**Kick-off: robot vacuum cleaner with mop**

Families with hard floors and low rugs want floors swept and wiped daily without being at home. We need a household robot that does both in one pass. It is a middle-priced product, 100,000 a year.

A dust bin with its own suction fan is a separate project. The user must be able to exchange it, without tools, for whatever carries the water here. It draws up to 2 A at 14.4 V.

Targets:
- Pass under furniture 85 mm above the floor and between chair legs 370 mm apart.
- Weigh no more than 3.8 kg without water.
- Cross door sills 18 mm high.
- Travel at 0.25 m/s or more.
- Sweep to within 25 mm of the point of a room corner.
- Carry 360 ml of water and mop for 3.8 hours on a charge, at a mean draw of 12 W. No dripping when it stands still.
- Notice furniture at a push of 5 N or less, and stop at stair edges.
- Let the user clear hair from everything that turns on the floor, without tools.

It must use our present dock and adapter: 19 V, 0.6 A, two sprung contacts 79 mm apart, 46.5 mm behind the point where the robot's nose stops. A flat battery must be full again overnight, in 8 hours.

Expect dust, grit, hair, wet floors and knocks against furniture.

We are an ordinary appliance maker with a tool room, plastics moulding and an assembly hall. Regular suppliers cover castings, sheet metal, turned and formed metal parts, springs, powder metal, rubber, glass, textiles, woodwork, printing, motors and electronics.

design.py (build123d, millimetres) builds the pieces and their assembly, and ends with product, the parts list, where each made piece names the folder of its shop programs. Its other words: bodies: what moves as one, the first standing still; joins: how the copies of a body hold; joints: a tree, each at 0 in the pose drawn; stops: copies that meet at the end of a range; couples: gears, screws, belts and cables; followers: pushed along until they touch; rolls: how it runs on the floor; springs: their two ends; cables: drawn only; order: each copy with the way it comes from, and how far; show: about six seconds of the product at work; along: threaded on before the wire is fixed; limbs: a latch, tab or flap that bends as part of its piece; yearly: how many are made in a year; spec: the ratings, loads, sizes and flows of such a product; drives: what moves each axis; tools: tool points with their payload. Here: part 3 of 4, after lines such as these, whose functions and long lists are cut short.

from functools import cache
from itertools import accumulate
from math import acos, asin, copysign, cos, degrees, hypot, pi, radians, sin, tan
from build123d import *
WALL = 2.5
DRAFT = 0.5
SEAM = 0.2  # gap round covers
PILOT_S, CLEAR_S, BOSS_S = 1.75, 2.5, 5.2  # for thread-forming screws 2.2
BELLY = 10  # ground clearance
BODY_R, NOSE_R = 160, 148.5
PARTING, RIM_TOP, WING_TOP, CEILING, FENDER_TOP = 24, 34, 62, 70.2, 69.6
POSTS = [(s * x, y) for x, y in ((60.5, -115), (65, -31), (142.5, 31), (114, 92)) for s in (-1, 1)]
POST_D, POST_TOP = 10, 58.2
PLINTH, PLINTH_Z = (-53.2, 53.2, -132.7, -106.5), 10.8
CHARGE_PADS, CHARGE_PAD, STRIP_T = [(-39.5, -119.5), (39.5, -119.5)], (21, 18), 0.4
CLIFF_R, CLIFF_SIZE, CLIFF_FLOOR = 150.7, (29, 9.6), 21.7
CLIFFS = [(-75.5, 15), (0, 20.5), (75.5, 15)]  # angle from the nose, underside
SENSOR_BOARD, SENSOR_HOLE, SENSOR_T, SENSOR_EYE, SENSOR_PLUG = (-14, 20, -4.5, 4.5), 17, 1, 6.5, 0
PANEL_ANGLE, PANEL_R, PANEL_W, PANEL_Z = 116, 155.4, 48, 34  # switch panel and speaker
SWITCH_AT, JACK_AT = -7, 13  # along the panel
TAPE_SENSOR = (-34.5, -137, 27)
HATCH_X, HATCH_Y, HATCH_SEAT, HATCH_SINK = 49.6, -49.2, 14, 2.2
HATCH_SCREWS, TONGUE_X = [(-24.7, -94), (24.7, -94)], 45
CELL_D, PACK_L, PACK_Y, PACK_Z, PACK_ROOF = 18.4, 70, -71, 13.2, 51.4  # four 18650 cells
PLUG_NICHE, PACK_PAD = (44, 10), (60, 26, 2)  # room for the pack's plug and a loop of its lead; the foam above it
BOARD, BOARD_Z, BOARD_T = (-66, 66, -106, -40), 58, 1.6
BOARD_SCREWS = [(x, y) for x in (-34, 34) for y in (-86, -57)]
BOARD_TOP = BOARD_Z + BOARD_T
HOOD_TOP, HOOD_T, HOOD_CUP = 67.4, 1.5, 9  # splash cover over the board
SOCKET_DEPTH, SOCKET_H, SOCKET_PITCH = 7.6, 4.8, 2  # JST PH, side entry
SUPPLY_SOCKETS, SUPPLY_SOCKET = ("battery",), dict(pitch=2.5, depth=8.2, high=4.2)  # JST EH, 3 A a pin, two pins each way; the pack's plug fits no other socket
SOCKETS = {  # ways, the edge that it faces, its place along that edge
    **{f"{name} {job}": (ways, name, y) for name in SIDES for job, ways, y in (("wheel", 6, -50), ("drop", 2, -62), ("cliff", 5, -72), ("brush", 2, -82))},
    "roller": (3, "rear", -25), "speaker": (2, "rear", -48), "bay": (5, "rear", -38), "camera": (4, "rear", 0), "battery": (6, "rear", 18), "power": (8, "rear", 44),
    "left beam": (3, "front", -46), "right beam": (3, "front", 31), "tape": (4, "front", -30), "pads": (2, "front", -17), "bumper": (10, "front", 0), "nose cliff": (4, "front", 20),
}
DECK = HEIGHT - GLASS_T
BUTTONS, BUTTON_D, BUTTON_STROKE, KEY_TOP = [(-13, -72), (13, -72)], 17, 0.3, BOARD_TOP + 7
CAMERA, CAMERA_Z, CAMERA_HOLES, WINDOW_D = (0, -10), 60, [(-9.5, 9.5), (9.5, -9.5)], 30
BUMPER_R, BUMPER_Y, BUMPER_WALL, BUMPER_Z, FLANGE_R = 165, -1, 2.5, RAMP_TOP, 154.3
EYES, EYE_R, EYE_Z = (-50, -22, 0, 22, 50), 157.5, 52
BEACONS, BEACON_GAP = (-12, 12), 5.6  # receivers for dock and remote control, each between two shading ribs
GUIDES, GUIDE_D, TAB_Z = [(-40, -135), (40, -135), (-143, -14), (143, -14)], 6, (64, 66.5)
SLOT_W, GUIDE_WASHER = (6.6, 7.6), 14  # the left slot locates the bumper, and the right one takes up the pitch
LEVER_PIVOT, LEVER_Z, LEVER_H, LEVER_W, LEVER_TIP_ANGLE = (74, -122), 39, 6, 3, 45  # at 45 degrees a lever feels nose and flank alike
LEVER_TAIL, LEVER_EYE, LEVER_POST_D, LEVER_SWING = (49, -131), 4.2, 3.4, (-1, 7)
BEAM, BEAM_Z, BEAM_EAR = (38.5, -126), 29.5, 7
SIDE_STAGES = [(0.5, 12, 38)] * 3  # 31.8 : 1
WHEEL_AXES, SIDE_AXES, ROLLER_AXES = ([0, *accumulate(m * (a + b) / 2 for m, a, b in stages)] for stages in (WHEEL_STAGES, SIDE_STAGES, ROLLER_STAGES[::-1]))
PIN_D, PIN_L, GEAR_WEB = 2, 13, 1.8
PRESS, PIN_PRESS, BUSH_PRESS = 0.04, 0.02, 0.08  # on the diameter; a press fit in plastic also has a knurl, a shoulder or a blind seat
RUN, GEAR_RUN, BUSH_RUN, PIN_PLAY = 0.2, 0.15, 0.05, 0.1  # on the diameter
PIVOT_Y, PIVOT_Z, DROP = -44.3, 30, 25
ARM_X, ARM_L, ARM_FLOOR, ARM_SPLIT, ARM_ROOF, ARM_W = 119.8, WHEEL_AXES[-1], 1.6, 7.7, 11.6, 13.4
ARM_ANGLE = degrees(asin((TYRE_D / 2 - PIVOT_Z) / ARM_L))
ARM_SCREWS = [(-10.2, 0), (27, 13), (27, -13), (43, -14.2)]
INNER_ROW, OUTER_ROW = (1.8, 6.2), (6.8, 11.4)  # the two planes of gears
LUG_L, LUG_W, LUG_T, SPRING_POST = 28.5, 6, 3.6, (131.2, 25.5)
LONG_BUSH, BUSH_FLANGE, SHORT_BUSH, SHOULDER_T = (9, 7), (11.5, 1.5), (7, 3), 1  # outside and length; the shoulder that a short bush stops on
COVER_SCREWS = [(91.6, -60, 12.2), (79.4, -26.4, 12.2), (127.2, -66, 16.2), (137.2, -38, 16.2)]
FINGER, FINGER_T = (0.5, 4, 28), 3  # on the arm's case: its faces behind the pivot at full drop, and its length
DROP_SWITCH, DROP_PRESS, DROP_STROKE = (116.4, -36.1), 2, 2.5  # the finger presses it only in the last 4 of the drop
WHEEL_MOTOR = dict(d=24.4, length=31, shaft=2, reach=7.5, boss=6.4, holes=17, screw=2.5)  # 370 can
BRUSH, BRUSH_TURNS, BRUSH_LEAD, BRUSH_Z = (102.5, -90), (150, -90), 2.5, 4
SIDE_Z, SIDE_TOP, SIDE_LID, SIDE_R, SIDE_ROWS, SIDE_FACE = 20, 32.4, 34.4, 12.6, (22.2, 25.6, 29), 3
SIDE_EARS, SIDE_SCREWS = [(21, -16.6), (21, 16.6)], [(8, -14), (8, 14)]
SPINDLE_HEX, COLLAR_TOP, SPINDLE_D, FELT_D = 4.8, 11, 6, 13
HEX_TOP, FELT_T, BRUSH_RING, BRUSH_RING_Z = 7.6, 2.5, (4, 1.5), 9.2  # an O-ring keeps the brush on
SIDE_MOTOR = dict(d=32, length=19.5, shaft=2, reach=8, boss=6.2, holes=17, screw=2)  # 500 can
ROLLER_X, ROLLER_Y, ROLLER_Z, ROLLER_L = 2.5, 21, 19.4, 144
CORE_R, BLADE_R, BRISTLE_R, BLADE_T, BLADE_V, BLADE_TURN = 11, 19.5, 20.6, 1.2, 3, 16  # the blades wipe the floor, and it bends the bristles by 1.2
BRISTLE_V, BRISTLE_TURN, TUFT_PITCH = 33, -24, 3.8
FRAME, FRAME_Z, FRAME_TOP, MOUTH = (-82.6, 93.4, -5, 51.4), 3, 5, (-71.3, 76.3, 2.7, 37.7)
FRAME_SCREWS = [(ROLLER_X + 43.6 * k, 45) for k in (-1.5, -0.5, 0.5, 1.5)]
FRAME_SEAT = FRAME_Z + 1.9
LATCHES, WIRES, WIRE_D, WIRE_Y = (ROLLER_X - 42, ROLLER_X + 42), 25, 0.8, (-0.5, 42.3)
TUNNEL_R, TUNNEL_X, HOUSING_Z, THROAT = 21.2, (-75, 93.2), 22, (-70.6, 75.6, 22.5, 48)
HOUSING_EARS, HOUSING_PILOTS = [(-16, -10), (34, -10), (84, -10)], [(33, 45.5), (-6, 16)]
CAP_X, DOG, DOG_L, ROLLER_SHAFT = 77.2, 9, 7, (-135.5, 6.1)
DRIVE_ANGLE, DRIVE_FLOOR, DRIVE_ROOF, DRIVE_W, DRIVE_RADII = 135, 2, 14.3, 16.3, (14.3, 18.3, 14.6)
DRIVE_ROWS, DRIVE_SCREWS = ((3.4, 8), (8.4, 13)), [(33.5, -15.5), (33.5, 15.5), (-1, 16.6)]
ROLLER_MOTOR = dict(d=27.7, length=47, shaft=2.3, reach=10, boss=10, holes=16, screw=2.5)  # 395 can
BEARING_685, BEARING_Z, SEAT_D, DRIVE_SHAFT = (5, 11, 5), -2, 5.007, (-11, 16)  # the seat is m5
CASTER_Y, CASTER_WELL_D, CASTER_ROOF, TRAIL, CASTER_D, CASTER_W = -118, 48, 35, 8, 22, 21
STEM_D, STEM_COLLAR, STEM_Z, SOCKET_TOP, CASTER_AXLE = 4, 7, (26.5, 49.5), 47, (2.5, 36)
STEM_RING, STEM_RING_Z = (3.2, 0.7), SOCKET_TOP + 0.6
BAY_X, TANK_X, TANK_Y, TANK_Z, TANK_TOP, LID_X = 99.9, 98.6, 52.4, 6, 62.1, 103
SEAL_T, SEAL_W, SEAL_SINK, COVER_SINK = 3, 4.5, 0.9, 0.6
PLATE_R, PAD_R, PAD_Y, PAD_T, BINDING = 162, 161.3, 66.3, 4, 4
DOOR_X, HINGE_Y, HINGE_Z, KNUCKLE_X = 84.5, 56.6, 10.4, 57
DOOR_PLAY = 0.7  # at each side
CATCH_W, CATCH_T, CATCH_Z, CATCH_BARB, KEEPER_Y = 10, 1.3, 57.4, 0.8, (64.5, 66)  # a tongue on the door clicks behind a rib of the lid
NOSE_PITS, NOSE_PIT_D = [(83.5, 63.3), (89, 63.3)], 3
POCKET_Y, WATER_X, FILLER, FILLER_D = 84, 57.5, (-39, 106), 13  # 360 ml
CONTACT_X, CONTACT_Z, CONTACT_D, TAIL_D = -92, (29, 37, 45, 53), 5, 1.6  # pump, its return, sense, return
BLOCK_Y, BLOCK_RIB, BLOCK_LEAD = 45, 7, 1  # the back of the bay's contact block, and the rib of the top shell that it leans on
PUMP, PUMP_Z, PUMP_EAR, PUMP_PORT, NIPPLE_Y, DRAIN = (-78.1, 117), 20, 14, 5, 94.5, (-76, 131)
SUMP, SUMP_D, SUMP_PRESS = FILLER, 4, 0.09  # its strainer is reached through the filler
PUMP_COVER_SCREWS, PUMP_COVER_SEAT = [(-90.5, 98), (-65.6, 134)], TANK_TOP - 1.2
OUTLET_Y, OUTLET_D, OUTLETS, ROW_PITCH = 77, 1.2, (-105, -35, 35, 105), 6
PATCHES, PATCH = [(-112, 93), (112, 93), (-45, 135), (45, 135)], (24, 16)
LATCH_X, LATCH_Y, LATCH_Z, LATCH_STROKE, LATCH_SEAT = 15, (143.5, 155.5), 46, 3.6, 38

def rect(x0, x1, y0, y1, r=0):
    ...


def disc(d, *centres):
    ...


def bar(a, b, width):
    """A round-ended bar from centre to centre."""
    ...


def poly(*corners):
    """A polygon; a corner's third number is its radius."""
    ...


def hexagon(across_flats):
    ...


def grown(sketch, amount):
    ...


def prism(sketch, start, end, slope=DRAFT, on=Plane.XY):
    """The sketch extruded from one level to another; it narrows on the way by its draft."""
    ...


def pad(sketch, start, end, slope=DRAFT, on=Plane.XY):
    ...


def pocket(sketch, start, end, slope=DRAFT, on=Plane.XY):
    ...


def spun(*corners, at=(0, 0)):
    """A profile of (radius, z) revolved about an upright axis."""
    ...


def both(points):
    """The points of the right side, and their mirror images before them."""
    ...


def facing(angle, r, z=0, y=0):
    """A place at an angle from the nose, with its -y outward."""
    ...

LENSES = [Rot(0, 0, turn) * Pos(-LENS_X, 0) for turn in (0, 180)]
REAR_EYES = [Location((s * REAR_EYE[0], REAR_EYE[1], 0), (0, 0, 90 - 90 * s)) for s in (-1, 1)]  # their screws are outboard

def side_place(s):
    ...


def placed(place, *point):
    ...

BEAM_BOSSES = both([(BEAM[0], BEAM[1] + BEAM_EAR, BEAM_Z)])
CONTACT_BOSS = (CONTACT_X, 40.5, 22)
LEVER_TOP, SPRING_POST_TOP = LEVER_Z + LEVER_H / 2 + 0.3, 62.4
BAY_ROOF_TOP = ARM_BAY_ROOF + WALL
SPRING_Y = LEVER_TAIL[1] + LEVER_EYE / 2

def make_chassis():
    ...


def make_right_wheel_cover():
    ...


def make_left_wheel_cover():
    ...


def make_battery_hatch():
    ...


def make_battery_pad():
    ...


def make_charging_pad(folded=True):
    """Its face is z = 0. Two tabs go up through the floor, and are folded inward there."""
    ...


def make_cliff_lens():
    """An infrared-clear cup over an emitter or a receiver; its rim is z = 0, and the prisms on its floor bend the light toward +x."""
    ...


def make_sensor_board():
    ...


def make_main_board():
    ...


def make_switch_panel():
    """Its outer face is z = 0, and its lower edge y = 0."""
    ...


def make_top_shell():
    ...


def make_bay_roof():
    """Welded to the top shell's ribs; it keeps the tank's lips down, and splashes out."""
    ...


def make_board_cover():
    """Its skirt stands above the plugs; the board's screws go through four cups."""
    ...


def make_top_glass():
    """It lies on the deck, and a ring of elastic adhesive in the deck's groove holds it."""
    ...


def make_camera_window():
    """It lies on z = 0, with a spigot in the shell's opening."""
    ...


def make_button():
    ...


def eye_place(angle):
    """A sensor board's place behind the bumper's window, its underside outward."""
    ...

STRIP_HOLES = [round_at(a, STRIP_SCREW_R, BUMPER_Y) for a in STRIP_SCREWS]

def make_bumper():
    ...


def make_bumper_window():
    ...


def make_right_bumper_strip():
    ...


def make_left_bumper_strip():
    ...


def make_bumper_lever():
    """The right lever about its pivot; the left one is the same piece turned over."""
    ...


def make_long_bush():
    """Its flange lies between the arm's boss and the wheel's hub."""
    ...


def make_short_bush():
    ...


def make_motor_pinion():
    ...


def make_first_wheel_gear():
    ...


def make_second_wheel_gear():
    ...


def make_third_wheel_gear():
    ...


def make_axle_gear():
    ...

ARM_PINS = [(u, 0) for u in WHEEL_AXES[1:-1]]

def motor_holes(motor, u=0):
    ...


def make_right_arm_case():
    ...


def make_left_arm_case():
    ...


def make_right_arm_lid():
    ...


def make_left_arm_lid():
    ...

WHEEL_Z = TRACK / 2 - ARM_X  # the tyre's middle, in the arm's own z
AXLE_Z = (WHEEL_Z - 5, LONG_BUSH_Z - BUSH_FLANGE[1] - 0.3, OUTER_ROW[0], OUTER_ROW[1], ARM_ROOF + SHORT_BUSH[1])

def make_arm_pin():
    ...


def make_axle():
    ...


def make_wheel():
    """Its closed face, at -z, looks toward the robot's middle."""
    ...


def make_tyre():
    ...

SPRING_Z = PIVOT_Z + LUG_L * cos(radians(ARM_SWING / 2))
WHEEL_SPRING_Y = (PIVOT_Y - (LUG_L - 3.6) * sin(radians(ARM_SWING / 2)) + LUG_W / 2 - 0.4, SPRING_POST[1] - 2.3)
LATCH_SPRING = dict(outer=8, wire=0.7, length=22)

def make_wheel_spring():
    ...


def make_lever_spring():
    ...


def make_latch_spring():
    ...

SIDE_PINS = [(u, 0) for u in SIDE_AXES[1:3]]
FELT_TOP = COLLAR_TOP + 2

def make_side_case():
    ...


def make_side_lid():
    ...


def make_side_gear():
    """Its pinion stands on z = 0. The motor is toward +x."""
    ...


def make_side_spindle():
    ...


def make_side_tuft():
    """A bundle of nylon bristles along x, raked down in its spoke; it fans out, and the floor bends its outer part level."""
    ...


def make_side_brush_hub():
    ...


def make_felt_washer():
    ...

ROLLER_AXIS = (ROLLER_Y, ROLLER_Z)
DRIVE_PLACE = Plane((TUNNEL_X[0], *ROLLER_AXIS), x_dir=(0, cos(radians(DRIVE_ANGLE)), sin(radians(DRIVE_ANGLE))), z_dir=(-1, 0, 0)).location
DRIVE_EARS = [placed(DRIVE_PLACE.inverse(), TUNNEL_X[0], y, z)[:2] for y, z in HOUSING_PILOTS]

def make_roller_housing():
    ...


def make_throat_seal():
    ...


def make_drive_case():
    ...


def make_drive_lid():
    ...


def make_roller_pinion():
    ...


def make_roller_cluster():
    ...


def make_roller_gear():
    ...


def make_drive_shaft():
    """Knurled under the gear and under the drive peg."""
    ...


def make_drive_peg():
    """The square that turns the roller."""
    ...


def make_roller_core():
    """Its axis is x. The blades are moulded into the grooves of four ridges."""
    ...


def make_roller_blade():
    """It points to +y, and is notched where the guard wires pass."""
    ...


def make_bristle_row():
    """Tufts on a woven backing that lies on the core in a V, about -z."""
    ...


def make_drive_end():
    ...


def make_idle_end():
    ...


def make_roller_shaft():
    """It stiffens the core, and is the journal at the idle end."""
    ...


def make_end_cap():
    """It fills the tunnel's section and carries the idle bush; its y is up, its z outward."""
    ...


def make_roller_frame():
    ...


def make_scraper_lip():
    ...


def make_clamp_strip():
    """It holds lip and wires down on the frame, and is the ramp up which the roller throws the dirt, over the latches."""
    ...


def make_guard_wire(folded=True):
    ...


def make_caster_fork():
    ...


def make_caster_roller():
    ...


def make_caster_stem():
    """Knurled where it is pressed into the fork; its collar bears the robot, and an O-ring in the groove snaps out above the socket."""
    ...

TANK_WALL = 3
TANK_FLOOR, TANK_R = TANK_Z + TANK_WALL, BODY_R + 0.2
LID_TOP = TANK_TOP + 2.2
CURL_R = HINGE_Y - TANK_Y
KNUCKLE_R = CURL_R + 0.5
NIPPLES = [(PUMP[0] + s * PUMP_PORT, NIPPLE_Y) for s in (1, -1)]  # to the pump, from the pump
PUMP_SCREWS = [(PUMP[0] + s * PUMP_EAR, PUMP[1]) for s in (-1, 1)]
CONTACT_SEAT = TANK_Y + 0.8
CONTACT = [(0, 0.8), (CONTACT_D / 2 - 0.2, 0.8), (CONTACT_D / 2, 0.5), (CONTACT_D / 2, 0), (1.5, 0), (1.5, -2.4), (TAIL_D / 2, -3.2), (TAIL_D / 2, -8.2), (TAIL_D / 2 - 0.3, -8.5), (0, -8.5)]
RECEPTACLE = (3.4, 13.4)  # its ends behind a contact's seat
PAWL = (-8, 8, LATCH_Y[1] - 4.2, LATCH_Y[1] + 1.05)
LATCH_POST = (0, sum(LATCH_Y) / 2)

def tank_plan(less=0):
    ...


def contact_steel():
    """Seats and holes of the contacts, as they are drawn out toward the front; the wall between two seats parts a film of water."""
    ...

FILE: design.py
@cache
def make_tank():
    wall, door, latch = TANK_WALL, DOOR_X + 0.3, LATCH_X + 0.3
    dry = tank_plan(wall) - rect(-door - wall, door + wall, 0, POCKET_Y + wall) - rect(-WATER_X - wall, WATER_X + wall, 0, 200)
    water = (tank_plan(wall) & rect(-WATER_X, WATER_X, POCKET_Y + wall, 200)) - rect(-latch - wall, latch + wall, LATCH_Y[0] - 0.3 - wall, 200, 1.5)
    with BuildPart() as tank:
        pad(disc(2 * PLATE_R) & rect(-143, 143, PAD_Y + 2, 200, 3), TANK_Z, TANK_FLOOR, 0)  # mop plate
        pad(tank_plan(), TANK_Z, TANK_TOP)
        pocket(dry + water + rect(-door, door, 40, POCKET_Y, 1.5) + rect(-latch - 0.2, latch + 0.2, LATCH_Y[0] - 0.5, LATCH_Y[1] + 2.3, 0.5), TANK_TOP, TANK_FLOOR)
        for r, x0, x1 in ((CURL_R, 0.47 - door, door - 0.47), *((KNUCKLE_R, x - 7.4, x + 7.4) for x in (-KNUCKLE_X, KNUCKLE_X))):  # the floor's edge follows the door's curl closely, and keeps the dirt in
            pocket(disc(2 * r + 0.6, (HINGE_Y, HINGE_Z)) + rect(40, HINGE_Y + 1.4 * r - 2.9, 0, HINGE_Z), x0, x1, 0, Plane.YZ)
        pocket(cover_plan(0.3), TANK_Z, TANK_Z + COVER_SINK, 0)  # it locates the channel cover for welding
        pocket(rect(-12.5, 12.5, LATCH_Y[1], 170), TANK_TOP, LATCH_Z - LATCH_STROKE)  # for the finger
        for x in (-26, 0, 26):  # baffles
            pad(rect(x - 1.1, x + 1.1, POCKET_Y + 1, LATCH_Y[0] - 14), TANK_FLOOR, LATCH_Z)
        pad(disc(8.6, LATCH_POST) - disc(5, LATCH_POST), TANK_FLOOR, LATCH_SEAT)
        pad(disc(4.4, *NIPPLES), TANK_FLOOR, TANK_FLOOR + 1.5, 0)
        pad(disc(3, *NIPPLES), TANK_FLOOR, TANK_FLOOR + 7)
        for s, (x, y) in zip((-1, 1), PUMP_SCREWS):
            pad(bar((x, y), (x + s * 2.6, y), BOSS_S - 0.2), TANK_FLOOR, PUMP_Z)
        pocket(disc(PILOT_S, *PUMP_SCREWS), PUMP_Z, TANK_FLOOR + 1)
        for s, (x, y) in zip((-1, 1), PUMP_COVER_SCREWS):
            pad(disc(BOSS_S, (x, y)) + rect(x, x + s * 6, y - 0.8, y + 0.8), PUMP_COVER_SEAT, TANK_FLOOR, -DRAFT)
        pocket(disc(PILOT_S, *PUMP_COVER_SCREWS), PUMP_COVER_SEAT, PUMP_COVER_SEAT - 8)
        pocket(disc(1.4, *NIPPLES) + disc(SUMP_D - SUMP_PRESS, SUMP) + disc(2, DRAIN), TANK_Z, TANK_FLOOR + 7, 0)  # a leak runs out onto the pad
        for s in (-1, 1):  # recesses under the nose's corners
            pocket(rect(s * (door + 1.5), s * (TANK_X - 1.2), TANK_Y + 1.2, TANK_Y + 8.5, 0.6) - disc(6, (s * 91.5, TANK_Y + 5.8)), TANK_Z, TANK_Z + 0.6, 0)
            pocket(bar((s * (KNUCKLE_X - 8), HINGE_Y + 5.4), (s * (KNUCKLE_X + 8), HINGE_Y + 5.4), 1), TANK_Z, TANK_Z + 0.6, 0)
        pocket(disc(NOSE_PIT_D, *both(NOSE_PITS)), TANK_Z, TANK_Z + 0.6, 0)
        add(contact_steel() + prism(disc(PIN_D - PIN_PRESS, (HINGE_Y, HINGE_Z)), -TANK_X - 1, TANK_X + 1, 0, Plane.YZ), mode=Mode.SUBTRACT)
    return tank.part


def pump_opening(less=0):
    """Over the pump and the contacts' tails; 1 of the walls shows in it, as a ledge for the cover."""
    inward = TANK_WALL - 1 + less
    return (disc(2 * (BODY_R - 4 - less)) & rect(inward - TANK_X, -WATER_X - inward, TANK_Y + 5.6 + less, 200, 1)) - rect(-DOOR_X - 0.3 - inward, 0, 0, POCKET_Y + inward, 2)


def make_tank_lid():
    """Its side lips ride on the walls of the bay. A rib locates it in the water chamber for welding."""
    inside = rect(0.15 - WATER_X, WATER_X - 0.15, POCKET_Y + TANK_WALL + 0.15, LATCH_Y[0] - TANK_WALL - 0.5, 1.5)
    with BuildPart() as lid:
        pad(disc(2 * (BODY_R - 0.3)) & rect(-LID_X, LID_X, TANK_Y, 200, 2), TANK_TOP, LID_TOP, 0)
        pad(inside - grown(inside, -1.3), TANK_TOP, TANK_TOP - 2, 0)
        pad(disc(FILLER_D + 20, FILLER), TANK_TOP, TANK_TOP - 2, 0)
        pad(rect(-DOOR_X + 2, DOOR_X - 2, TANK_Y + 2.1, TANK_Y + 3.6), TANK_TOP, TANK_TOP - 2.5, 0)  # the door shuts against it
        pad(rect(-CATCH_W + 2, CATCH_W - 2, *KEEPER_Y), TANK_TOP, CATCH_Z + 0.2)
        pocket(disc(FILLER_D + 16, FILLER), LID_TOP, TANK_TOP, 0)  # room for a fingernail under the plug's tab
        pocket(disc(FILLER_D, FILLER) + grown(rect(*PAWL), 0.2) + pump_opening(), LID_TOP, TANK_TOP - 2, 0)
    return lid.part


def make_pump_cover():
    """It lies flush in the lid, with its screws sunk in two cups."""
    with BuildPart() as cover:
        pad(pump_opening(SEAM), TANK_TOP, LID_TOP, 0)
        pad(disc(7, *PUMP_COVER_SCREWS), TANK_TOP, PUMP_COVER_SEAT, 0)
        pocket(disc(4.6, *PUMP_COVER_SCREWS), LID_TOP, LID_TOP - 2, 0)
        pocket(disc(CLEAR_S, *PUMP_COVER_SCREWS), LID_TOP, PUMP_COVER_SEAT, 0)
    return cover.part


def make_fill_plug():
    """It lies on z = 0, with a bead under the lid; a pinhole lets air in as the pump draws."""
    r = FILLER_D / 2
    with BuildPart() as plug:
        add(spun((0.65, 1.8), (r + 3, 1.8, 0.6), (r + 3, 0), (r + 0.25, 0), (r + 0.25, -2.2), (r + 0.6, -2.6), (r + 0.6, -3), (r - 0.4, -5), (r - 1.6, -5), (r - 1.7, 0), (0.65, 0)))
        pad(rect(r, r + 4.2, -2.5, 2.5, 1), 0.6, 1.8, 0)
    return plug.part


def channels(width):
    """Two separate ways: from the sump to the pump, and from the pump to the middle, where it forks twice, so that every outlet has the same way."""
    fork, feed, middle = OUTLET_Y + ROW_PITCH, OUTLET_Y + 2 * ROW_PITCH, sum(OUTLETS[2:]) / 2
    lines = [[SUMP, (SUMP[0], NIPPLE_Y), NIPPLES[0]], [NIPPLES[1], (NIPPLES[1][0], feed), (0, feed), (0, fork)]]
    lines += [[(-middle, OUTLET_Y), (-middle, fork), (middle, fork), (middle, OUTLET_Y)], *([(x, OUTLET_Y) for x in pair] for pair in (OUTLETS[:2], OUTLETS[2:]))]
    with BuildSketch() as plan:
        add([bar(a, b, width) for line in lines for a, b in zip(line, line[1:])])
    return plan.sketch


def cover_plan(more=0):
    return channels(8 + more) + bar(*NIPPLES, 8 + more)


def make_channel_cover():
    with BuildPart() as cover:
        pad(cover_plan(), TANK_Z + COVER_SINK, PAD_T, 0)
        pocket(channels(3), TANK_Z + COVER_SINK, PAD_T + 1, 0)
        pocket(disc(OUTLET_D, *[(x, OUTLET_Y) for x in OUTLETS]), TANK_Z, PAD_T, 0)
    return cover.part


CATCH_PEAK = TANK_Y - KEEPER_Y[1] - CATCH_BARB  # in the door's own z


def make_pocket_door():
    """Its front face is z = 0, its y the product's z."""
    top, r, hinge_at = TANK_TOP - 0.4, CURL_R, (HINGE_Z, -CURL_R)
    low, half, tip = HINGE_Z - r, DOOR_X - DOOR_PLAY, CATCH_PEAK - 2
    section = (disc(2 * r, hinge_at) & rect(0, HINGE_Z, -r - 3.2, 1)) + rect(HINGE_Z, top, -r, 0) - poly((low + 1.9, -2 * r), (low + 2, -2, r - 2), (top + 1, -2), (top + 1, -2 * r))
    with BuildPart() as door:
        pad(section, -half, half, 0, Plane.YZ)
        # The catch: a ramp of 45 degrees holds, and one of 25 leads in
        pad(rect(-CATCH_W / 2, CATCH_W / 2, CATCH_Z - CATCH_T, CATCH_Z), -2, tip)
        pad(poly((CATCH_Z - 0.5, CATCH_PEAK + CATCH_BARB + 0.5), (CATCH_Z + CATCH_BARB, CATCH_PEAK), (CATCH_Z - 0.2, tip), (CATCH_Z - 0.5, tip)), 0.5 - CATCH_W / 2, CATCH_W / 2 - 0.5, 0, Plane.YZ)
        for s in (-1, 1):
            pad(poly((low + 1.2, -1.2), (low + 1.2, -r - 2.3), (HINGE_Z + 2.6, -r - 2.3), (HINGE_Z + 4, -1.2)), s * (half - 6), s * half, 0, Plane.YZ)
            pad(disc(2 * KNUCKLE_R, hinge_at) & rect(0, low + 1.7, -r - 3.2, 1), s * (KNUCKLE_X - 7), s * (KNUCKLE_X + 7), 0, Plane.YZ)
        pocket(grown(rect(*THROAT, 3), SEAL_W + 1.5), 0, -SEAL_SINK, 0)
        pocket(rect(*THROAT, 3), 0, -2, 0)
        for s in (-1, 1):
            pocket(disc(PIN_D + RUN, hinge_at), s * DOOR_X, s * (DOOR_X - 7), 0, Plane.YZ)
    return door.part


def make_tank_latch():
    y0, y1 = LATCH_Y
    with BuildPart() as latch:
        pad(rect(-LATCH_X, LATCH_X, y0, y1 + 1.7, 1), LATCH_Z, TANK_TOP)
        pad(rect(-12, 12, y1, PLATE_R - 0.6, 2), LATCH_Z, LATCH_Z + 2.4, 0)  # pressed down by a finger
        pad(poly((PAWL[2], TANK_TOP), (PAWL[3], TANK_TOP), (PAWL[3], LID_TOP + LATCH_STROKE), (PAWL[3] - 1, LID_TOP + LATCH_STROKE), (PAWL[2], LID_TOP + 0.2)), PAWL[0], PAWL[1], 0, Plane.YZ)
        pocket(rect(1.9 - LATCH_X, -6.2, y0 + 1.8, y1 - 0.1, 0.6) + rect(6.2, LATCH_X - 1.9, y0 + 1.8, y1 - 0.1, 0.6) + disc(8.8, LATCH_POST), LATCH_Z, LATCH_SEAT + LATCH_SPRING["length"])
    return latch.part


def make_tank_contact():
    """A rivet whose head, from z = 0, is the contact face; its shank is knurled, and its tail takes a receptacle."""
    return spun(*CONTACT)


def pad_plan(less=0):
    x = (PAD_R**2 - PAD_Y**2) ** 0.5
    with BuildSketch() as plan:
        with BuildLine():
            arc = ThreePointArc((x, PAD_Y), (0, PAD_R), (-x, PAD_Y))
            Line(arc @ 1, arc @ 0)
        make_face()
        fillet(plan.vertices(), 5)
        if less:
            offset(amount=-less)
    return plan.sketch


def make_mop_pad():
    with BuildPart() as cloth:
        pad(pad_plan(BINDING), 0, PAD_T, 0)
    return cloth.part


def make_pad_binding():
    with BuildPart() as binding:
        pad(pad_plan(), 0, PAD_T, 0)
        fillet(binding.edges().group_by(Axis.Z)[0] + binding.edges().group_by(Axis.Z)[-1], 1.8)
        pocket(pad_plan(BINDING), 0, PAD_T, 0)
    return binding.part


# ---------------------------------------------------------------- bought parts


def pan_screw(d, length, head, high, pointed=True, flange=0):
    tip = [(d / 10, -length), (d / 2, 0.8 * d - length)] if pointed else [(0.38 * d, -length), (d / 2, 0.12 * d - length)]
    seat = [(flange / 2, 0), (flange / 2, 0.7), (head / 2, 0.7)] if flange else [(head / 2, 0)]
    with BuildPart() as screw:
        add(spun((0, -length), *tip, (d / 2, 0), *seat, (head / 2, 0.55 * high), (0.32 * head, high), (0, high)))
        pocket(rect(-0.26 * head, 0.26 * head, -d / 8, d / 8) + rect(-d / 8, d / 8, -0.26 * head, 0.26 * head), high, 0.3 * high, 0)
    return screw.part


@cache
def make_tapping_screw(d, length):
    return pan_screw(d, length, round(1.9 * d, 1), 0.83 * d)


@cache
def make_machine_screw(d, length):
    return pan_screw(d, length, min(2 * d, 5.6), 0.8 * d, pointed=False)


def make_flange_screw(flange=10.5):
    return pan_screw(2.9, 6.5, 5.5, 2.4, flange=flange)


@cache
def make_dowel(d, length):
    return spun((0, 0), (0.4 * d, 0), (d / 2, d / 10), (d / 2, length - d / 10), (0.4 * d, length), (0, length))


@cache
def make_o_ring(bore, cord):
    with BuildPart() as ring:
        Torus((bore + cord) / 2, cord / 2)
    return ring.part


def make_bearing_ring(inner):
    bore, outside, width = BEARING_685
    with BuildPart() as ring:
        pad(disc(6.9) - disc(bore) if inner else disc(outside) - disc(7), 0, width, 0)
    return ring.part


def make_motor_can(d, length, shaft, reach, boss, holes, screw, encoder=False):
    """A brushed motor's can, magnets and end cap; its face is z = 0."""
    r, bore = d / 2, shaft / 2 + 0.03
    with BuildPart() as can:
        add(spun((bore, 1.5), (boss / 2, 1.5), (boss / 2, 0), (r, 0, 1), (r, -length, 0.6), (bore, -length), (bore, 3 - length), (r - 3.4, 3 - length), (r - 3.4, -3), (bore, -3)))
        pocket(disc(screw, *motor_holes(dict(holes=holes))), 0, -3, 0)
        if encoder:  # Hall board with a six-way socket at each side
            pad(disc(d - 1) - disc(shaft + 1), -length, -length - 1.2, 0)
            for s in (-1, 1):
                pad(rect(-5, 5, s * 6.5, s * 10.4), -length - 1.2, -length - 7, 0)
        else:
            pad(rect(-6, -5.5, -8, -5.5) + rect(-6, -5.5, 5.5, 8), -length, -length - 2.5, 0)
    return can.part


def make_motor_rotor(d, length, shaft, reach, boss, holes, screw, encoder=False):
    r, tail = shaft / 2, -length - (4.6 if encoder else 0.5)
    with BuildPart() as rotor:
        add(spun((0, reach), (r - 0.2, reach), (r, reach - 0.2), (r, -3.2), (d / 2 - 3.8, -3.8), (d / 2 - 3.8, 7 - length), (2.6, 6.5 - length), (2.6, 3.2 - length), (r, 3.2 - length), (r, tail), (0, tail)))
        if encoder:  # magnet ring
            pad(disc(11), tail, tail + 2.4, 0)
    return rotor.part


def make_battery_pack():
    """Four cells, two by two, in a sleeve with their protection board; the lead is unplugged at the socket on its end."""
    y, z = CELL_D / 2, CELL_D / 2
    with BuildPart() as pack:
        pad(disc(CELL_D, *[(a * y, z + b * CELL_D) for a in (-1, 1) for b in (0, 1)]) + rect(-y - 7.5, y + 7.5, z, z + CELL_D) + rect(-y, y, z - 7.5, z + CELL_D + 7.5), -PACK_L / 2, PACK_L / 2, 0, Plane.YZ)
        pad(rect(PACK_L / 2, PACK_L / 2 + 4.4, -8.75, 8.75), 3, 13, 0)
    return pack.part

@cache
def make_socket(ways, pitch=SOCKET_PITCH, depth=SOCKET_DEPTH, high=SOCKET_H):
    """A side-entry socket with its keyed plug in it; the lead leaves toward +y."""
    half = pitch * (ways + 1) / 2
    with BuildPart() as socket:
        pad(rect(-half, half, -depth / 2, depth / 2), 0, high, 0)
        pad(rect(0.6 - half, half - 0.6, 0, SOCKET_DEPTH / 2 + 1.8), 0.6, high - 0.7, 0)
        pocket(rect(-0.6, 0.6, 0.5, depth / 2), high, high - 0.7, 0)
    return socket.part


def make_key_switch():
    with BuildPart() as switch:
        pad(rect(-3, 3, -3, 3), 0, 3.6, 0)
        pocket(disc(3.6), 3.6, 1.2, 0)
    return switch.part


def make_key_plunger():
    with BuildPart() as plunger:
        pad(disc(3.5), 1.2 + BUTTON_STROKE, KEY_TOP - BOARD_TOP, 0)
    return plunger.part


def make_drop_switch():
    """A subminiature microswitch lying on its side, its plunger toward +y."""
    with BuildPart() as switch:
        pad(rect(-6.4, 6.4, -3.2, 3.2), 0, 5.8, 0)
        pocket(rect(4.45, 5.95, 1.5 - DROP_STROKE, 3.2), 1.85, 3.95, 0)
        pad(rect(-5.5, -4.6, -6.2, -3) + rect(-0.45, 0.45, -6.2, -3) + rect(4.6, 5.5, -6.2, -3), 2.7, 3.1, 0)
        pocket(disc(2.1, (-3.25, -1.2), (3.25, -1.2)), 0, 5.8, 0)
    return switch.part


def make_drop_plunger():
    with BuildPart() as plunger:
        pad(rect(4.5, 5.9, 1.5, DROP_SWITCH[1] - PIVOT_Y - FINGER[1] + DROP_PRESS), 1.9, 3.9, 0)
    return plunger.part


def make_beam_switch():
    with BuildPart() as switch:
        pad(rect(-6.5, 6.5, -3, 3) + bar((0, 0), (0, BEAM_EAR), 5.6), 0, 2, 0)
        pad(rect(-6.5, -2.3, -3, 3) + rect(2.3, 6.5, -3, 3), 2, 10.5, 0)
        pocket(disc(CLEAR_S, (0, BEAM_EAR)), 0, 2, 0)
    return switch.part


def make_beacon_receiver():
    """A demodulating receiver on its carrier, the lens toward -z and the plug behind."""
    with BuildPart() as receiver:
        pad(rect(-4, 4, -4.5, 4.5, 0.5), 0, SENSOR_T, 0)
        pad(rect(-2.5, 2.5, -3, 3), 0, -2.8, 0)
        pad(disc(4), -2.8, -4.2, 25)
        pad(rect(-2.5, 2.5, -1.5, 1.5), SENSOR_T, SENSOR_T + 4.3, 0)
    return receiver.part


def make_tape_sensor():
    with BuildPart() as sensor:
        pad(rect(-11, 3.5, -3.5, 3.5, 1), 0, 1.2, 0)
        pad(rect(-10.5, -4.5, -3, 3), 1.2, 5, 0)
        pocket(disc(CLEAR_S), 0, 1.2, 0)
    return sensor.part


def make_camera():
    """The lens above, the vision processor and the socket below."""
    with BuildPart() as camera:
        pad(rect(-12.5, 12.5, -12.5, 12.5, 1.5), 0, 1.2, 0)
        pad(rect(-6.5, 6.5, -6.5, 6.5, 1), 1.2, 5, 0)
        add(spun((0, 5), (6, 5), (6, 8), (7, 8), (7, 10.6), (4, 10.6), (3, 11.2), (0, 11.5)))
        pad(rect(-6, 6, -7, 5), 0, -1.2, 0)
        pad(rect(-4, 4, 8, 12.5), 0, -2, 0)
        pocket(disc(CLEAR_S, *CAMERA_HOLES), 0, 1.2, 0)
    return camera.part


def make_speaker():
    top = WING_TOP - PANEL_Z
    with BuildPart() as speaker:
        pad(rect(-PANEL_W / 2, PANEL_W / 2, 0, top, 1), -2, 0, 0)
        pad(rect(-18, 18, 4, top - 6, 6), -2, -9)
        pocket(bar((-8, top / 2), (8, top / 2), 17), 0, -1.5, 30)
    return speaker.part


def make_rocker_switch():
    with BuildPart() as switch:
        pad(rect(-9.5, 9.5, -6.35, 6.35), -11, 0, 0)
        pad(rect(-10.5, 10.5, -7.5, 7.5), 0, 2, 0)
        pad(poly((-8.3, 2), (8.3, 2), (8.3, 5), (0, 3.1), (-8.3, 3.1)), -5, 5, 0, Plane.XZ)
        pad(rect(-3.9, -3.1, -2.4, 2.4) + rect(3.1, 3.9, -2.4, 2.4), -17, -11, 0)
    return switch.part


def make_charging_socket():
    """For a 5.5 x 2.1 barrel plug."""
    return spun((0, -13), (3.25, -13), (3.25, -8), (4, -8), (4, 0), (5, 0), (5, 2), (2.8, 2), (2.8, -7), (1, -7), (1, 0), (0, 0))


def make_socket_nut():
    with BuildPart() as nut:
        pad(hexagon(11) - disc(8), 0, 2, 0)
    return nut.part


def make_bay_contacts():
    """Four sprung pins in a block, drawn as the tank holds them in."""
    x, y, z = CONTACT_BOSS
    with BuildPart() as block:
        pad(rect(x - 3.5, x + 3.5, BLOCK_Y, FRAME[3] - 0.4), z, CONTACT_Z[-1] + 4, 0)
        pad(bar((x, y), (x, 46), 6), z, z + 2, 0)
        pad(disc(2, *[(x, k) for k in CONTACT_Z]), -50, -TANK_Y, 0, Plane.XZ)
        pocket(disc(CLEAR_S, (x, y)), z, z + 2, 0)
    return block.part


PORT_Z, PORT_Y = 6, -15.5


def make_pump_case():
    """A peristaltic head under an N20 gear motor; the hose runs round inside it between two barbs."""
    with BuildPart() as case:
        pad(disc(23), 0, 12, 0)
        pad(bar((-PUMP_EAR, 0), (PUMP_EAR, 0), 5.6), 0, 2, 0)
        pad(disc(12) & rect(-6, 6, -5, 5), 21, 36, 0)
        pad(rect(-6, 6, -5, 5), 12, 21, 0)
        pad(disc(3, *[(s * PUMP_PORT, PORT_Z) for s in (-1, 1)]), 9, -PORT_Y, 0, Plane.XZ)
        pocket(disc(17), 2, 10, 0)
        pocket(disc(3.06), 0, 14, 0)
        pocket(disc(1.4, *[(s * PUMP_PORT, PORT_Z) for s in (-1, 1)]), 0, -PORT_Y, 0, Plane.XZ)
        pocket(disc(CLEAR_S, (-PUMP_EAR, 0), (PUMP_EAR, 0)), 0, 2, 0)
    return case.part


def make_pump_rotor():
    with BuildPart() as rotor:
        pad(disc(3), 0.3, 13.8, 0)
        pad(disc(14), 8.6, 9.8, 0)
        with PolarLocations(4.6, 3):
            pad(disc(4.6), 2.2, 8.6, 0)
    return rotor.part


def make_pump_hose():
    """From a barb of the pump down to a nipple of the tank."""
    start, corner, end = (0, PUMP[1] + PORT_Y + 3, PUMP_Z + PORT_Z), (0, NIPPLE_Y, PUMP_Z + PORT_Z), (0, NIPPLE_Y, TANK_FLOOR + 2.5)
    with BuildPart() as hose:
        with BuildLine():
            FilletPolyline(start, corner, end, radius=6)
        with BuildSketch(Plane(start, z_dir=(0, -1, 0))):
            Circle(2.25)
            Circle(1.25, mode=Mode.SUBTRACT)
        sweep()
    return hose.part


def make_strainer():
    # A cage on a stem, standing on z = 0; the mesh in its windows is left out
    with BuildPart() as cage:
        add(spun((1.2, -2.2), (SUMP_D / 2 - 0.2, -2.2), (SUMP_D / 2, -1.9), (SUMP_D / 2, 0), (4.5, 0), (4.5, 7, 1), (0, 7), (0, 6), (3.6, 6), (3.6, 0.8), (1.2, 0.8)))
        with PolarLocations(0, 4):
            pocket(rect(2, 6, -2, 2), 0.8, 5.5, 0)
    return cage.part


def make_receptacle():
    return spun((TAIL_D / 2, 0), (1.4, 0), (1.4, RECEPTACLE[1] - RECEPTACLE[0]), (0, RECEPTACLE[1] - RECEPTACLE[0]), (0, 6), (TAIL_D / 2, 6))


def make_fastener_patch():
    with BuildPart() as patch:
        pad(rect(-PATCH[0] / 2, PATCH[0] / 2, -PATCH[1] / 2, PATCH[1] / 2, 2), 0, (TANK_Z - PAD_T) / 2, 0)
    return patch.part


# ---------------------------------------------------------------- places

UP, DOWN, FORWARD, BACK = (0, 0, 1), (0, 0, -1), (0, -1, 0), (0, 1, 0)
FLIP = Rot(180, 0, 0)
ARMS = [Plane((s * ARM_X, PIVOT_Y, PIVOT_Z), x_dir=(0, cos(radians(ARM_ANGLE)), sin(radians(ARM_ANGLE))), z_dir=(s, 0, 0)).location for s in (-1, 1)]
SIDE_DRIVES = [side_place(s) for s in (-1, 1)]
BRUSHES = [Location((s * BRUSH[0], BRUSH[1], 0), (0, 0, turn - s * BRUSH_LEAD)) for s, turn in zip((-1, 1), BRUSH_TURNS)]
ROLLER = Pos(ROLLER_X, *ROLLER_AXIS)
BLADES, ROWS = ([ROLLER * Rot(turn + 90 * k, 0, 0) for k in range(4)] for turn in (BLADE_TURN, BRISTLE_TURN))
ROLLER_ENDS = [Plane((ROLLER_X + s * ROLLER_L / 2, *ROLLER_AXIS), x_dir=DRIVE_PLACE.x_axis.direction, z_dir=(s, 0, 0)).location for s in (-1, 1)]
END_CAP = Plane((CAP_X, *ROLLER_AXIS), x_dir=BACK, z_dir=(1, 0, 0)).location
CASTER = Pos(0, CASTER_Y)
CASTER_HUB = CASTER * Location((0, TRAIL, CASTER_D / 2), (0, 90, 0))
SPEAKER, PANEL = (facing(s * PANEL_ANGLE, PANEL_R - 0.1, PANEL_Z) * Rot(90, 0, 0) for s in (-1, 1))
PANEL_MID = (WING_TOP - PANEL_Z) / 2
CLIFF_PLACES = [facing(angle, CLIFF_R, RIM_TOP) for angle, _ in CLIFFS]
REAR_PLACES = [Pos(0, 0, RIM_TOP) * place for place in REAR_EYES]
SENSORS = CLIFF_PLACES + [eye_place(angle) for angle in EYES]
RECEIVERS = [eye_place(angle) for angle in BEACONS]
DROP_PLACES = [Location((-DROP_SWITCH[0], DROP_SWITCH[1], BAY_ROOF_TOP), (0, 0, 180)), Pos(*DROP_SWITCH, BAY_ROOF_TOP + 5.8) * FLIP]
PUMP_PLACE = Pos(*PUMP, PUMP_Z)


def socket_place(job):
    _, edge, along = SOCKETS[job]
    x0, x1, y0, y1 = (v - copysign(SOCKET_DEPTH / 2, k) for v, k in zip(BOARD, (-1, 1, -1, 1)))
    x, y, turn = {"left": (x0, along, 90), "right": (x1, along, -90), "front": (along, y0, 180), "rear": (along, y1, 0)}[edge]
    return Location((x, y, BOARD_TOP), (0, 0, turn))


def side_shaft(s, n, z=0):
    """The place of a side drive's shaft, counted from the brush."""
    _, pinion, wheel = SIDE_STAGES[0]
    return side_place(s) * Location((SIDE_AXES[n], 0, z), (0, 0, -s * BRUSH_LEAD * (-wheel / pinion) ** n))


def sockets_of(ways):
    return [job for job in SOCKETS if SOCKETS[job][0] == ways and job not in SUPPLY_SOCKETS]


if __name__ == "__main__":
    short, medium, long = make_tapping_screw(2.2, 6.5), make_tapping_screw(2.2, 9.5), make_tapping_screw(2.9, 9.5)
    flanged, gear_pin, short_bush, pinion = make_flange_screw(), make_dowel(PIN_D, PIN_L), make_short_bush(), make_motor_pinion()
    wheel_can, wheel_rotor = make_motor_can(**WHEEL_MOTOR, encoder=True), make_motor_rotor(**WHEEL_MOTOR, encoder=True)
    side_can, side_rotor = make_motor_can(**SIDE_MOTOR), make_motor_rotor(**SIDE_MOTOR)
    first_gear, second_gear, third_gear, axle_gear = make_first_wheel_gear(), make_second_wheel_gear(), make_third_wheel_gear(), make_axle_gear()
    arm_pin, axle, long_bush, wheel, tyre, wheel_spring, drop_switch = make_arm_pin(), make_axle(), make_long_bush(), make_wheel(), make_tyre(), make_wheel_spring(), make_drop_switch()
    side_case, side_lid, side_gear, spindle, hub, felt = make_side_case(), make_side_lid(), make_side_gear(), make_side_spindle(), make_side_brush_hub(), make_felt_washer()
    blade, bristles, wire = make_roller_blade(), make_bristle_row(), make_guard_wire()
    lever, lever_spring, beam_switch = make_bumper_lever(), make_lever_spring(), make_beam_switch()
    charging_pad, lens, sensor_board, button, key, plunger = make_charging_pad(), make_cliff_lens(), make_sensor_board(), make_button(), make_key_switch(), make_key_plunger()
    contact, hose, patch = make_tank_contact(), make_pump_hose(), make_fastener_patch()
    assembly = Compound(children=[
        make_chassis(),  # Chassis-1
        make_left_wheel_cover(),  # Left wheel cover-1
        make_right_wheel_cover(),  # Right wheel cover-1
        *[Pos(at) * FLIP * medium for at in both(COVER_SCREWS)],  # Cover screw
        make_battery_hatch(),  # Battery hatch-1
        *[Pos(*at, BELLY + HATCH_SINK) * FLIP * short for at in HATCH_SCREWS],  # Hatch screw
        Pos(0, PACK_Y, PACK_Z) * make_battery_pack(),  # Battery pack-1
        Pos(0, PACK_Y, PACK_ROOF - PACK_PAD[2]) * make_battery_pad(),  # Battery pad-1
        *[Pos(*at, PLINTH_Z - STRIP_T) * charging_pad for at in CHARGE_PADS],  # Charging pad
        *[place * at * lens for place in CLIFF_PLACES + REAR_PLACES for at in LENSES],  # Cliff lens
        *[place * sensor_board for place in SENSORS + REAR_PLACES],  # Sensor board
        *[place * Pos(SENSOR_HOLE, 0, SENSOR_T) * short for place in CLIFF_PLACES + REAR_PLACES],  # Cliff screw
        Location(TAPE_SENSOR, (0, 0, 180)) * make_tape_sensor(),  # Tape sensor-1
        Pos(TAPE_SENSOR) * Pos(0, 0, 1.2) * short,  # Sensor screw-1
        *[Pos(at) * Pos(0, 0, 2) * short for at in (*BEAM_BOSSES, CONTACT_BOSS)],  # Sensor screw
        *[Pos(*at, BEAM_Z) * beam_switch for at in both([BEAM])],  # Beam switch
        make_bay_contacts(),  # Bay contacts-1
        SPEAKER * make_speaker(),  # Speaker-1
        PANEL * make_switch_panel(),  # Switch panel-1
        PANEL * Pos(SWITCH_AT, PANEL_MID) * make_rocker_switch(),  # Power switch-1
        PANEL * Pos(JACK_AT, PANEL_MID) * make_charging_socket(),  # Charging socket-1
        PANEL * Pos(JACK_AT, PANEL_MID, -4) * make_socket_nut(),  # Socket nut-1
        Pos(0, 0, BOARD_Z) * make_main_board(),  # Main board-1
        make_board_cover(),  # Board cover-1
        *[Pos(*at, BOARD_TOP + HOOD_T) * long for at in BOARD_SCREWS],  # Board screw
        *[socket_place(job) * make_socket(2) for job in sockets_of(2)],  # Two-way socket
        *[socket_place(job) * make_socket(3) for job in sockets_of(3)],  # Three-way socket
        *[socket_place(job) * make_socket(4) for job in sockets_of(4)],  # Four-way socket
        *[socket_place(job) * make_socket(5) for job in sockets_of(5)],  # Five-way socket
        *[socket_place(job) * make_socket(6) for job in sockets_of(6)],  # Six-way socket
        *[socket_place(job) * make_socket(8) for job in sockets_of(8)],  # Eight-way socket
        *[socket_place(job) * make_socket(10) for job in sockets_of(10)],  # Ten-way socket
        *[socket_place(job) * make_socket(6, **SUPPLY_SOCKET) for job in SUPPLY_SOCKETS],  # Supply socket
        *[Pos(*at, BOARD_TOP) * key for at in BUTTONS],  # Key switch
        *[Pos(*at, BOARD_TOP) * plunger for at in BUTTONS],  # Key plunger
        *[Pos(*at) * button for at in BUTTONS],  # Button
        make_top_shell(),  # Top shell-1
        *[Pos(*at, POST_TOP - WALL) * FLIP * long for at in POSTS],  # Shell screw
        make_bay_roof(),  # Bay roof-1
        make_top_glass(),  # Top glass-1
        Pos(*CAMERA, DECK) * make_camera_window(),  # Camera window-1
        Pos(*CAMERA, CAMERA_Z) * make_camera(),  # Camera-1
        *[Pos(CAMERA[0] + x, CAMERA[1] + y, CAMERA_Z) * FLIP * short for x, y in CAMERA_HOLES],  # Camera screw
        make_bumper(),  # Bumper-1
        make_bumper_window(),  # Bumper window-1
        *[place * make_beacon_receiver() for place in RECEIVERS],  # Beacon receiver
        make_left_bumper_strip(),  # Left bumper strip-1
        make_right_bumper_strip(),  # Right bumper strip-1
        *[Pos(*at, BUMPER_Z + 1) * FLIP * short for at in both(STRIP_HOLES)],  # Strip screw
        *[Pos(*at, TAB_Z[0] - 0.3) * FLIP * make_flange_screw(GUIDE_WASHER) for at in GUIDES],  # Guide screw
        Location((-LEVER_PIVOT[0], LEVER_PIVOT[1], LEVER_Z), (0, 180, 0)) * lever,  # Bumper lever-1
        Pos(*LEVER_PIVOT, LEVER_Z) * lever,  # Bumper lever-2
        *[Pos(*at, LEVER_TOP) * flanged for at in both([LEVER_PIVOT])],  # Lever screw
        *[Location((s * LEVER_TAIL[0], SPRING_Y, LEVER_Z), (-90, 0, 0)) * lever_spring for s in (-1, 1)],  # Lever spring
        ARMS[0] * make_left_arm_case(),  # Left arm case-1
        ARMS[1] * make_right_arm_case(),  # Right arm case-1
        ARMS[0] * make_left_arm_lid(),  # Left arm lid-1
        ARMS[1] * make_right_arm_lid(),  # Right arm lid-1
        *[arm * Pos(u, s * v, ARM_W - 2) * medium for s, arm in zip((-1, 1), ARMS) for u, v in ARM_SCREWS],  # Arm screw
        *[arm * wheel_can for arm in ARMS],  # Wheel motor
        *[arm * wheel_rotor for arm in ARMS],  # Wheel rotor
        *[arm * Pos(*at, ARM_FLOOR) * make_machine_screw(2.5, 4) for arm in ARMS for at in motor_holes(WHEEL_MOTOR)],  # Motor screw
        *[arm * Pos(0, 0, INNER_ROW[0]) * pinion for arm in ARMS],  # Motor pinion
        *[arm * Pos(*at) * arm_pin for arm in ARMS for at in ARM_PINS],  # Arm pin
        *[arm * Pos(WHEEL_AXES[1], 0) * first_gear for arm in ARMS],  # First wheel gear
        *[arm * Pos(WHEEL_AXES[2], 0) * second_gear for arm in ARMS],  # Second wheel gear
        *[arm * Pos(WHEEL_AXES[3], 0) * third_gear for arm in ARMS],  # Third wheel gear
        *[arm * Pos(ARM_L, 0) * axle_gear for arm in ARMS],  # Axle gear
        *[arm * Pos(ARM_L, 0) * axle for arm in ARMS],  # Axle
        *[arm * Pos(ARM_L, 0, ARM_FLOOR) * FLIP * long_bush for arm in ARMS],  # Long bush
        *[arm * Pos(ARM_L, 0, ARM_ROOF) * short_bush for arm in ARMS],  # Short bush
        *[arm * Pos(ARM_L, 0, WHEEL_Z) * wheel for arm in ARMS],  # Wheel
        *[arm * Pos(ARM_L, 0, WHEEL_Z) * tyre for arm in ARMS],  # Tyre
        *[arm * Pos(ARM_L, 0, AXLE_Z[0] - 1.6) * FLIP * make_machine_screw(3, 6) for arm in ARMS],  # Wheel screw
        *[Location((s * SPRING_POST[0], WHEEL_SPRING_Y[0], SPRING_Z), (-90, 0, 0)) * wheel_spring for s in (-1, 1)],  # Wheel spring
        *[Pos(*at, SPRING_POST_TOP) * flanged for at in both([SPRING_POST])],  # Spring screw
        *[place * drop_switch for place in DROP_PLACES],  # Drop switch
        *[place * make_drop_plunger() for place in DROP_PLACES],  # Drop plunger
        *[drive * side_case for drive in SIDE_DRIVES],  # Side case
        *[drive * side_lid for drive in SIDE_DRIVES],  # Side lid
        *[drive * Pos(*at, SIDE_LID) * short for drive in SIDE_DRIVES for at in SIDE_SCREWS],  # Side lid screw
        *[drive * Pos(*at, SIDE_TOP) * long for drive in SIDE_DRIVES for at in SIDE_EARS],  # Side case screw
        *[drive * Pos(SIDE_AXES[-1], 0, SIDE_LID) * FLIP * side_can for drive in SIDE_DRIVES],  # Side motor
        *[drive * Pos(SIDE_AXES[-1], 0, SIDE_LID) * FLIP * side_rotor for drive in SIDE_DRIVES],  # Side rotor
        *[drive * Pos(*at, SIDE_TOP) * FLIP * make_machine_screw(2, 4) for drive in SIDE_DRIVES for at in motor_holes(SIDE_MOTOR, SIDE_AXES[-1])],  # Side motor screw
        *[side_shaft(s, 3, SIDE_TOP - 0.2) * FLIP * pinion for s in (-1, 1)],  # Motor pinion
        *[drive * Pos(*at, SIDE_Z + 0.5) * gear_pin for drive in SIDE_DRIVES for at in SIDE_PINS],  # Gear pin
        *[side_shaft(s, n, SIDE_ROWS[n - 1]) * side_gear for s in (-1, 1) for n in (1, 2)],  # Side gear
        *[side_shaft(s, 0) * spindle for s in (-1, 1)],  # Side spindle
        *[drive * Pos(0, 0, (COLLAR_TOP + FELT_TOP - FELT_T) / 2) * felt for drive in SIDE_DRIVES],  # Felt washer
        *[drive * Pos(0, 0, BRUSH_RING_Z) * make_o_ring(*BRUSH_RING) for drive in SIDE_DRIVES],  # Brush ring
        *[place * hub for place in BRUSHES],  # Side brush hub
        *[place * Rot(0, 0, 120 * k) * make_side_tuft() for place in BRUSHES for k in range(3)],  # Side tuft
        make_roller_housing(),  # Roller housing-1
        *[Pos(*at, HOUSING_Z + 1) * long for at in HOUSING_EARS],  # Housing screw
        Location((0, FRAME[3] - 0.1 + SEAL_T, 0), (90, 0, 0)) * make_throat_seal(),  # Throat seal-1
        DRIVE_PLACE * make_drive_case(),  # Drive case-1
        DRIVE_PLACE * make_drive_lid(),  # Drive lid-1
        *[DRIVE_PLACE * Pos(*at, DRIVE_W) * short for at in DRIVE_SCREWS],  # Drive lid screw
        *[DRIVE_PLACE * Pos(*at, DRIVE_FLOOR) * short for at in DRIVE_EARS],  # Drive case screw
        DRIVE_PLACE * Pos(ROLLER_AXES[-1], 0) * make_motor_can(**ROLLER_MOTOR),  # Roller motor-1
        DRIVE_PLACE * Pos(ROLLER_AXES[-1], 0) * make_motor_rotor(**ROLLER_MOTOR),  # Roller rotor-1
        *[DRIVE_PLACE * Pos(*at, DRIVE_FLOOR) * make_machine_screw(2.5, 5) for at in motor_holes(ROLLER_MOTOR, ROLLER_AXES[-1])],  # Roller motor screw
        DRIVE_PLACE * Pos(ROLLER_AXES[-1], 0, DRIVE_ROWS[0][0]) * make_roller_pinion(),  # Roller pinion-1
        DRIVE_PLACE * Pos(ROLLER_AXES[1], 0, 0.1) * make_dowel(PIN_D, 16),  # Cluster pin-1
        DRIVE_PLACE * Pos(ROLLER_AXES[1], 0) * make_roller_cluster(),  # Roller cluster-1
        DRIVE_PLACE * make_roller_gear(),  # Roller gear-1
        DRIVE_PLACE * make_drive_shaft(),  # Drive shaft-1
        DRIVE_PLACE * make_drive_peg(),  # Drive peg-1
        DRIVE_PLACE * Pos(0, 0, BEARING_Z) * make_bearing_ring(inner=False),  # Bearing outer ring-1
        DRIVE_PLACE * Pos(0, 0, BEARING_Z) * make_bearing_ring(inner=True),  # Bearing inner ring-1
        DRIVE_PLACE * Pos(0, 0, DRIVE_W - SHORT_BUSH[1]) * short_bush,  # Short bush-3
        BLADES[0] * make_roller_core(),  # Roller core-1
        *[place * Rot(-90, 0, 0) * blade for place in BLADES],  # Roller blade
        *[place * bristles for place in ROWS],  # Bristle row
        ROLLER_ENDS[0] * make_drive_end(),  # Drive end-1
        ROLLER_ENDS[1] * make_idle_end(),  # Idle end-1
        ROLLER_ENDS[1] * make_roller_shaft(),  # Roller shaft-1
        END_CAP * make_end_cap(),  # End cap-1
        END_CAP * short_bush,  # Short bush-4
        make_roller_frame(),  # Roller frame-1
        make_scraper_lip(),  # Scraper lip-1
        make_clamp_strip(),  # Clamp strip-1
        *[Pos(ROLLER_X + s * WIRES, 0) * wire for s in (-1, 1)],  # Guard wire
        *[Pos(*at, FRAME_SEAT) * FLIP * short for at in FRAME_SCREWS],  # Frame screw
        CASTER * make_caster_fork(),  # Caster fork-1
        CASTER * make_caster_stem(),  # Caster stem-1
        CASTER * Pos(0, 0, STEM_RING_Z) * make_o_ring(*STEM_RING),  # Caster ring-1
        CASTER_HUB * make_caster_roller(),  # Caster roller-1
        CASTER_HUB * Pos(0, 0, -CASTER_AXLE[1] / 2) * make_dowel(*CASTER_AXLE),  # Caster axle-1
        make_tank(),  # Tank-1
        make_tank_lid(),  # Tank lid-1
        Pos(*FILLER, TANK_TOP) * make_fill_plug(),  # Fill plug-1
        Pos(*SUMP, TANK_FLOOR) * make_strainer(),  # Strainer-1
        make_pump_cover(),  # Pump cover-1
        *[Pos(*at, LID_TOP - 2) * short for at in PUMP_COVER_SCREWS],  # Pump cover screw
        make_channel_cover(),  # Channel cover-1
        Location((0, TANK_Y, 0), (90, 0, 0)) * make_pocket_door(),  # Pocket door-1
        *[Location((s * (DOOR_X - 6), HINGE_Y, HINGE_Z), (0, 90 * s, 0)) * make_dowel(PIN_D, 20) for s in (-1, 1)],  # Door pin
        make_tank_latch(),  # Tank latch-1
        Pos(*LATCH_POST, LATCH_SEAT) * make_latch_spring(),  # Latch spring-1
        *[Location((CONTACT_X, CONTACT_SEAT, z), (90, 0, 0)) * contact for z in CONTACT_Z],  # Tank contact
        *[Location((CONTACT_X, CONTACT_SEAT + RECEPTACLE[0], z), (-90, 0, 0)) * make_receptacle() for z in CONTACT_Z],  # Receptacle
        PUMP_PLACE * make_pump_case(),  # Pump-1
        PUMP_PLACE * make_pump_rotor(),  # Pump rotor-1
        *[Pos(*at, PUMP_Z + 2) * short for at in PUMP_SCREWS],  # Pump screw
        *[Pos(x, 0) * hose for x, _ in NIPPLES],  # Pump hose
        *[Pos(*at, (TANK_Z + PAD_T) / 2) * patch for at in PATCHES],  # Hook patch
        *[Pos(*at, PAD_T) * patch for at in PATCHES],  # Loop patch
        make_mop_pad(),  # Mop pad-1
        make_pad_binding(),  # Pad binding-1
    ])


# ---------------------------------------------------------------- product

BLACK, YELLOW, ORANGE, BLUE, NATURAL = "#1d1d20 plastic", "#f7b52e plastic", "#f2602c plastic", "#1b3f80 plastic", "#ece8dc plastic"
POM = "acetal (POM)"
SOCKET_NAMES = {2: "Two-way socket", 3: "Three-way socket", 4: "Four-way socket", 5: "Five-way socket", 6: "Six-way socket", 8: "Eight-way socket", 10: "Ten-way socket"}


def made(material, finish, *names, **more):
    return {name: {"folder": name.lower().replace(" ", "_"), "material": material, "finish": finish, **more} for name in names}


def bought(what, *names, **more):
    return {name: {"bought": what, **more} for name in names}


def copies(name, *numbers):
    """Copies by number; one number means all up to it."""
    return [f"{name}-{k}" for k in (numbers if len(numbers) > 1 else range(1, numbers[0] + 1))]


def pair(name, k):
    """The two copies that belong to side k."""
    return copies(name, 2 * k - 1, 2 * k)


def thread(male, d, pitch, start, end):
    return {"male": male, "d": d, "pitch": pitch, "from": list(start), "to": list(end)}


def motor(what, can, rotor, sizes, grams):
    holes = [thread(False, sizes["screw"], {2: 0.4, 2.5: 0.45}[sizes["screw"]], (*at, 0), (*at, -3)) for at in motor_holes(sizes)]
    return bought(what, can, finish="zinc steel", material="steel", grams=0.65 * grams, threads=holes) | bought(what, rotor, finish="copper", material="steel", grams=0.35 * grams)


def hinge(name, on, at, axis, **more):
    return {"name": name, "type": "hinge", "on": on, "moves": name, "at": list(at), "axis": list(axis), **more}


def slide(name, on, at, axis, travel, **more):
    return {"name": name, "type": "slide", "on": on, "moves": name, "at": list(at), "axis": list(axis), "range": [0, travel], **more}

def train(joints, wheels, stages):
    """The couples of a gear train, given from the motor to the output."""
    return [{"follows": a, "drive": b, "ratio": -z2 / z1, "between": [p, q]} for a, b, p, q, (_, z1, z2) in zip(joints, joints[1:], wheels, wheels[1:], stages)][::-1]


def locked(screws, part):
    """Machine screws come with a dry locking adhesive on their threads."""
    return [[screw, part, "glue"] for screw in screws]


def put(names, way=None, travel=30, **more):
    step = {"put": [names] if isinstance(names, str) else list(names), **more}
    return step | {"from": list(way), "travel": travel} if way else step


def group(name, *steps):
    return {"group": name, "steps": list(steps)}


def way_of(place, *direction):
    return tuple(Vector(placed(place, *direction)) - place.position)


def lead(job, across=0):
    """Where a lead leaves its plug on the main board."""
    place = socket_place(job)
    return ["frame", placed(place, across, SOCKET_DEPTH / 2 + 1.8, SOCKET_H / 2), way_of(place, 0, 1, 0)]


def cable(d, colour, *points):
    """Its points are [body, place, direction], or a place and a direction on the frame."""
    return {"d": d, "finish": f"{colour} rubber", "through": [p if isinstance(p[0], str) else ["frame", *p] for p in points]}


def twin(d, job, way, ends, pins=(-1, 1), colour="red"):
    """The live core of a lead and its black return, side by side from a plug to two terminals."""
    def beside(s):
        return [(tuple(Vector(at) + Vector(RIGHT if along[2] == -1 else UP) * (0.6 * s * d)), along) for at, along in way]

    return [cable(d, shade, lead(job, pin), *beside(s), end) for s, shade, pin, end in zip((1, -1), (colour, "black"), pins, ends)]


def terminal(place, x, y, z, along=UP):
    return placed(place, x, y, z), way_of(place, *along)
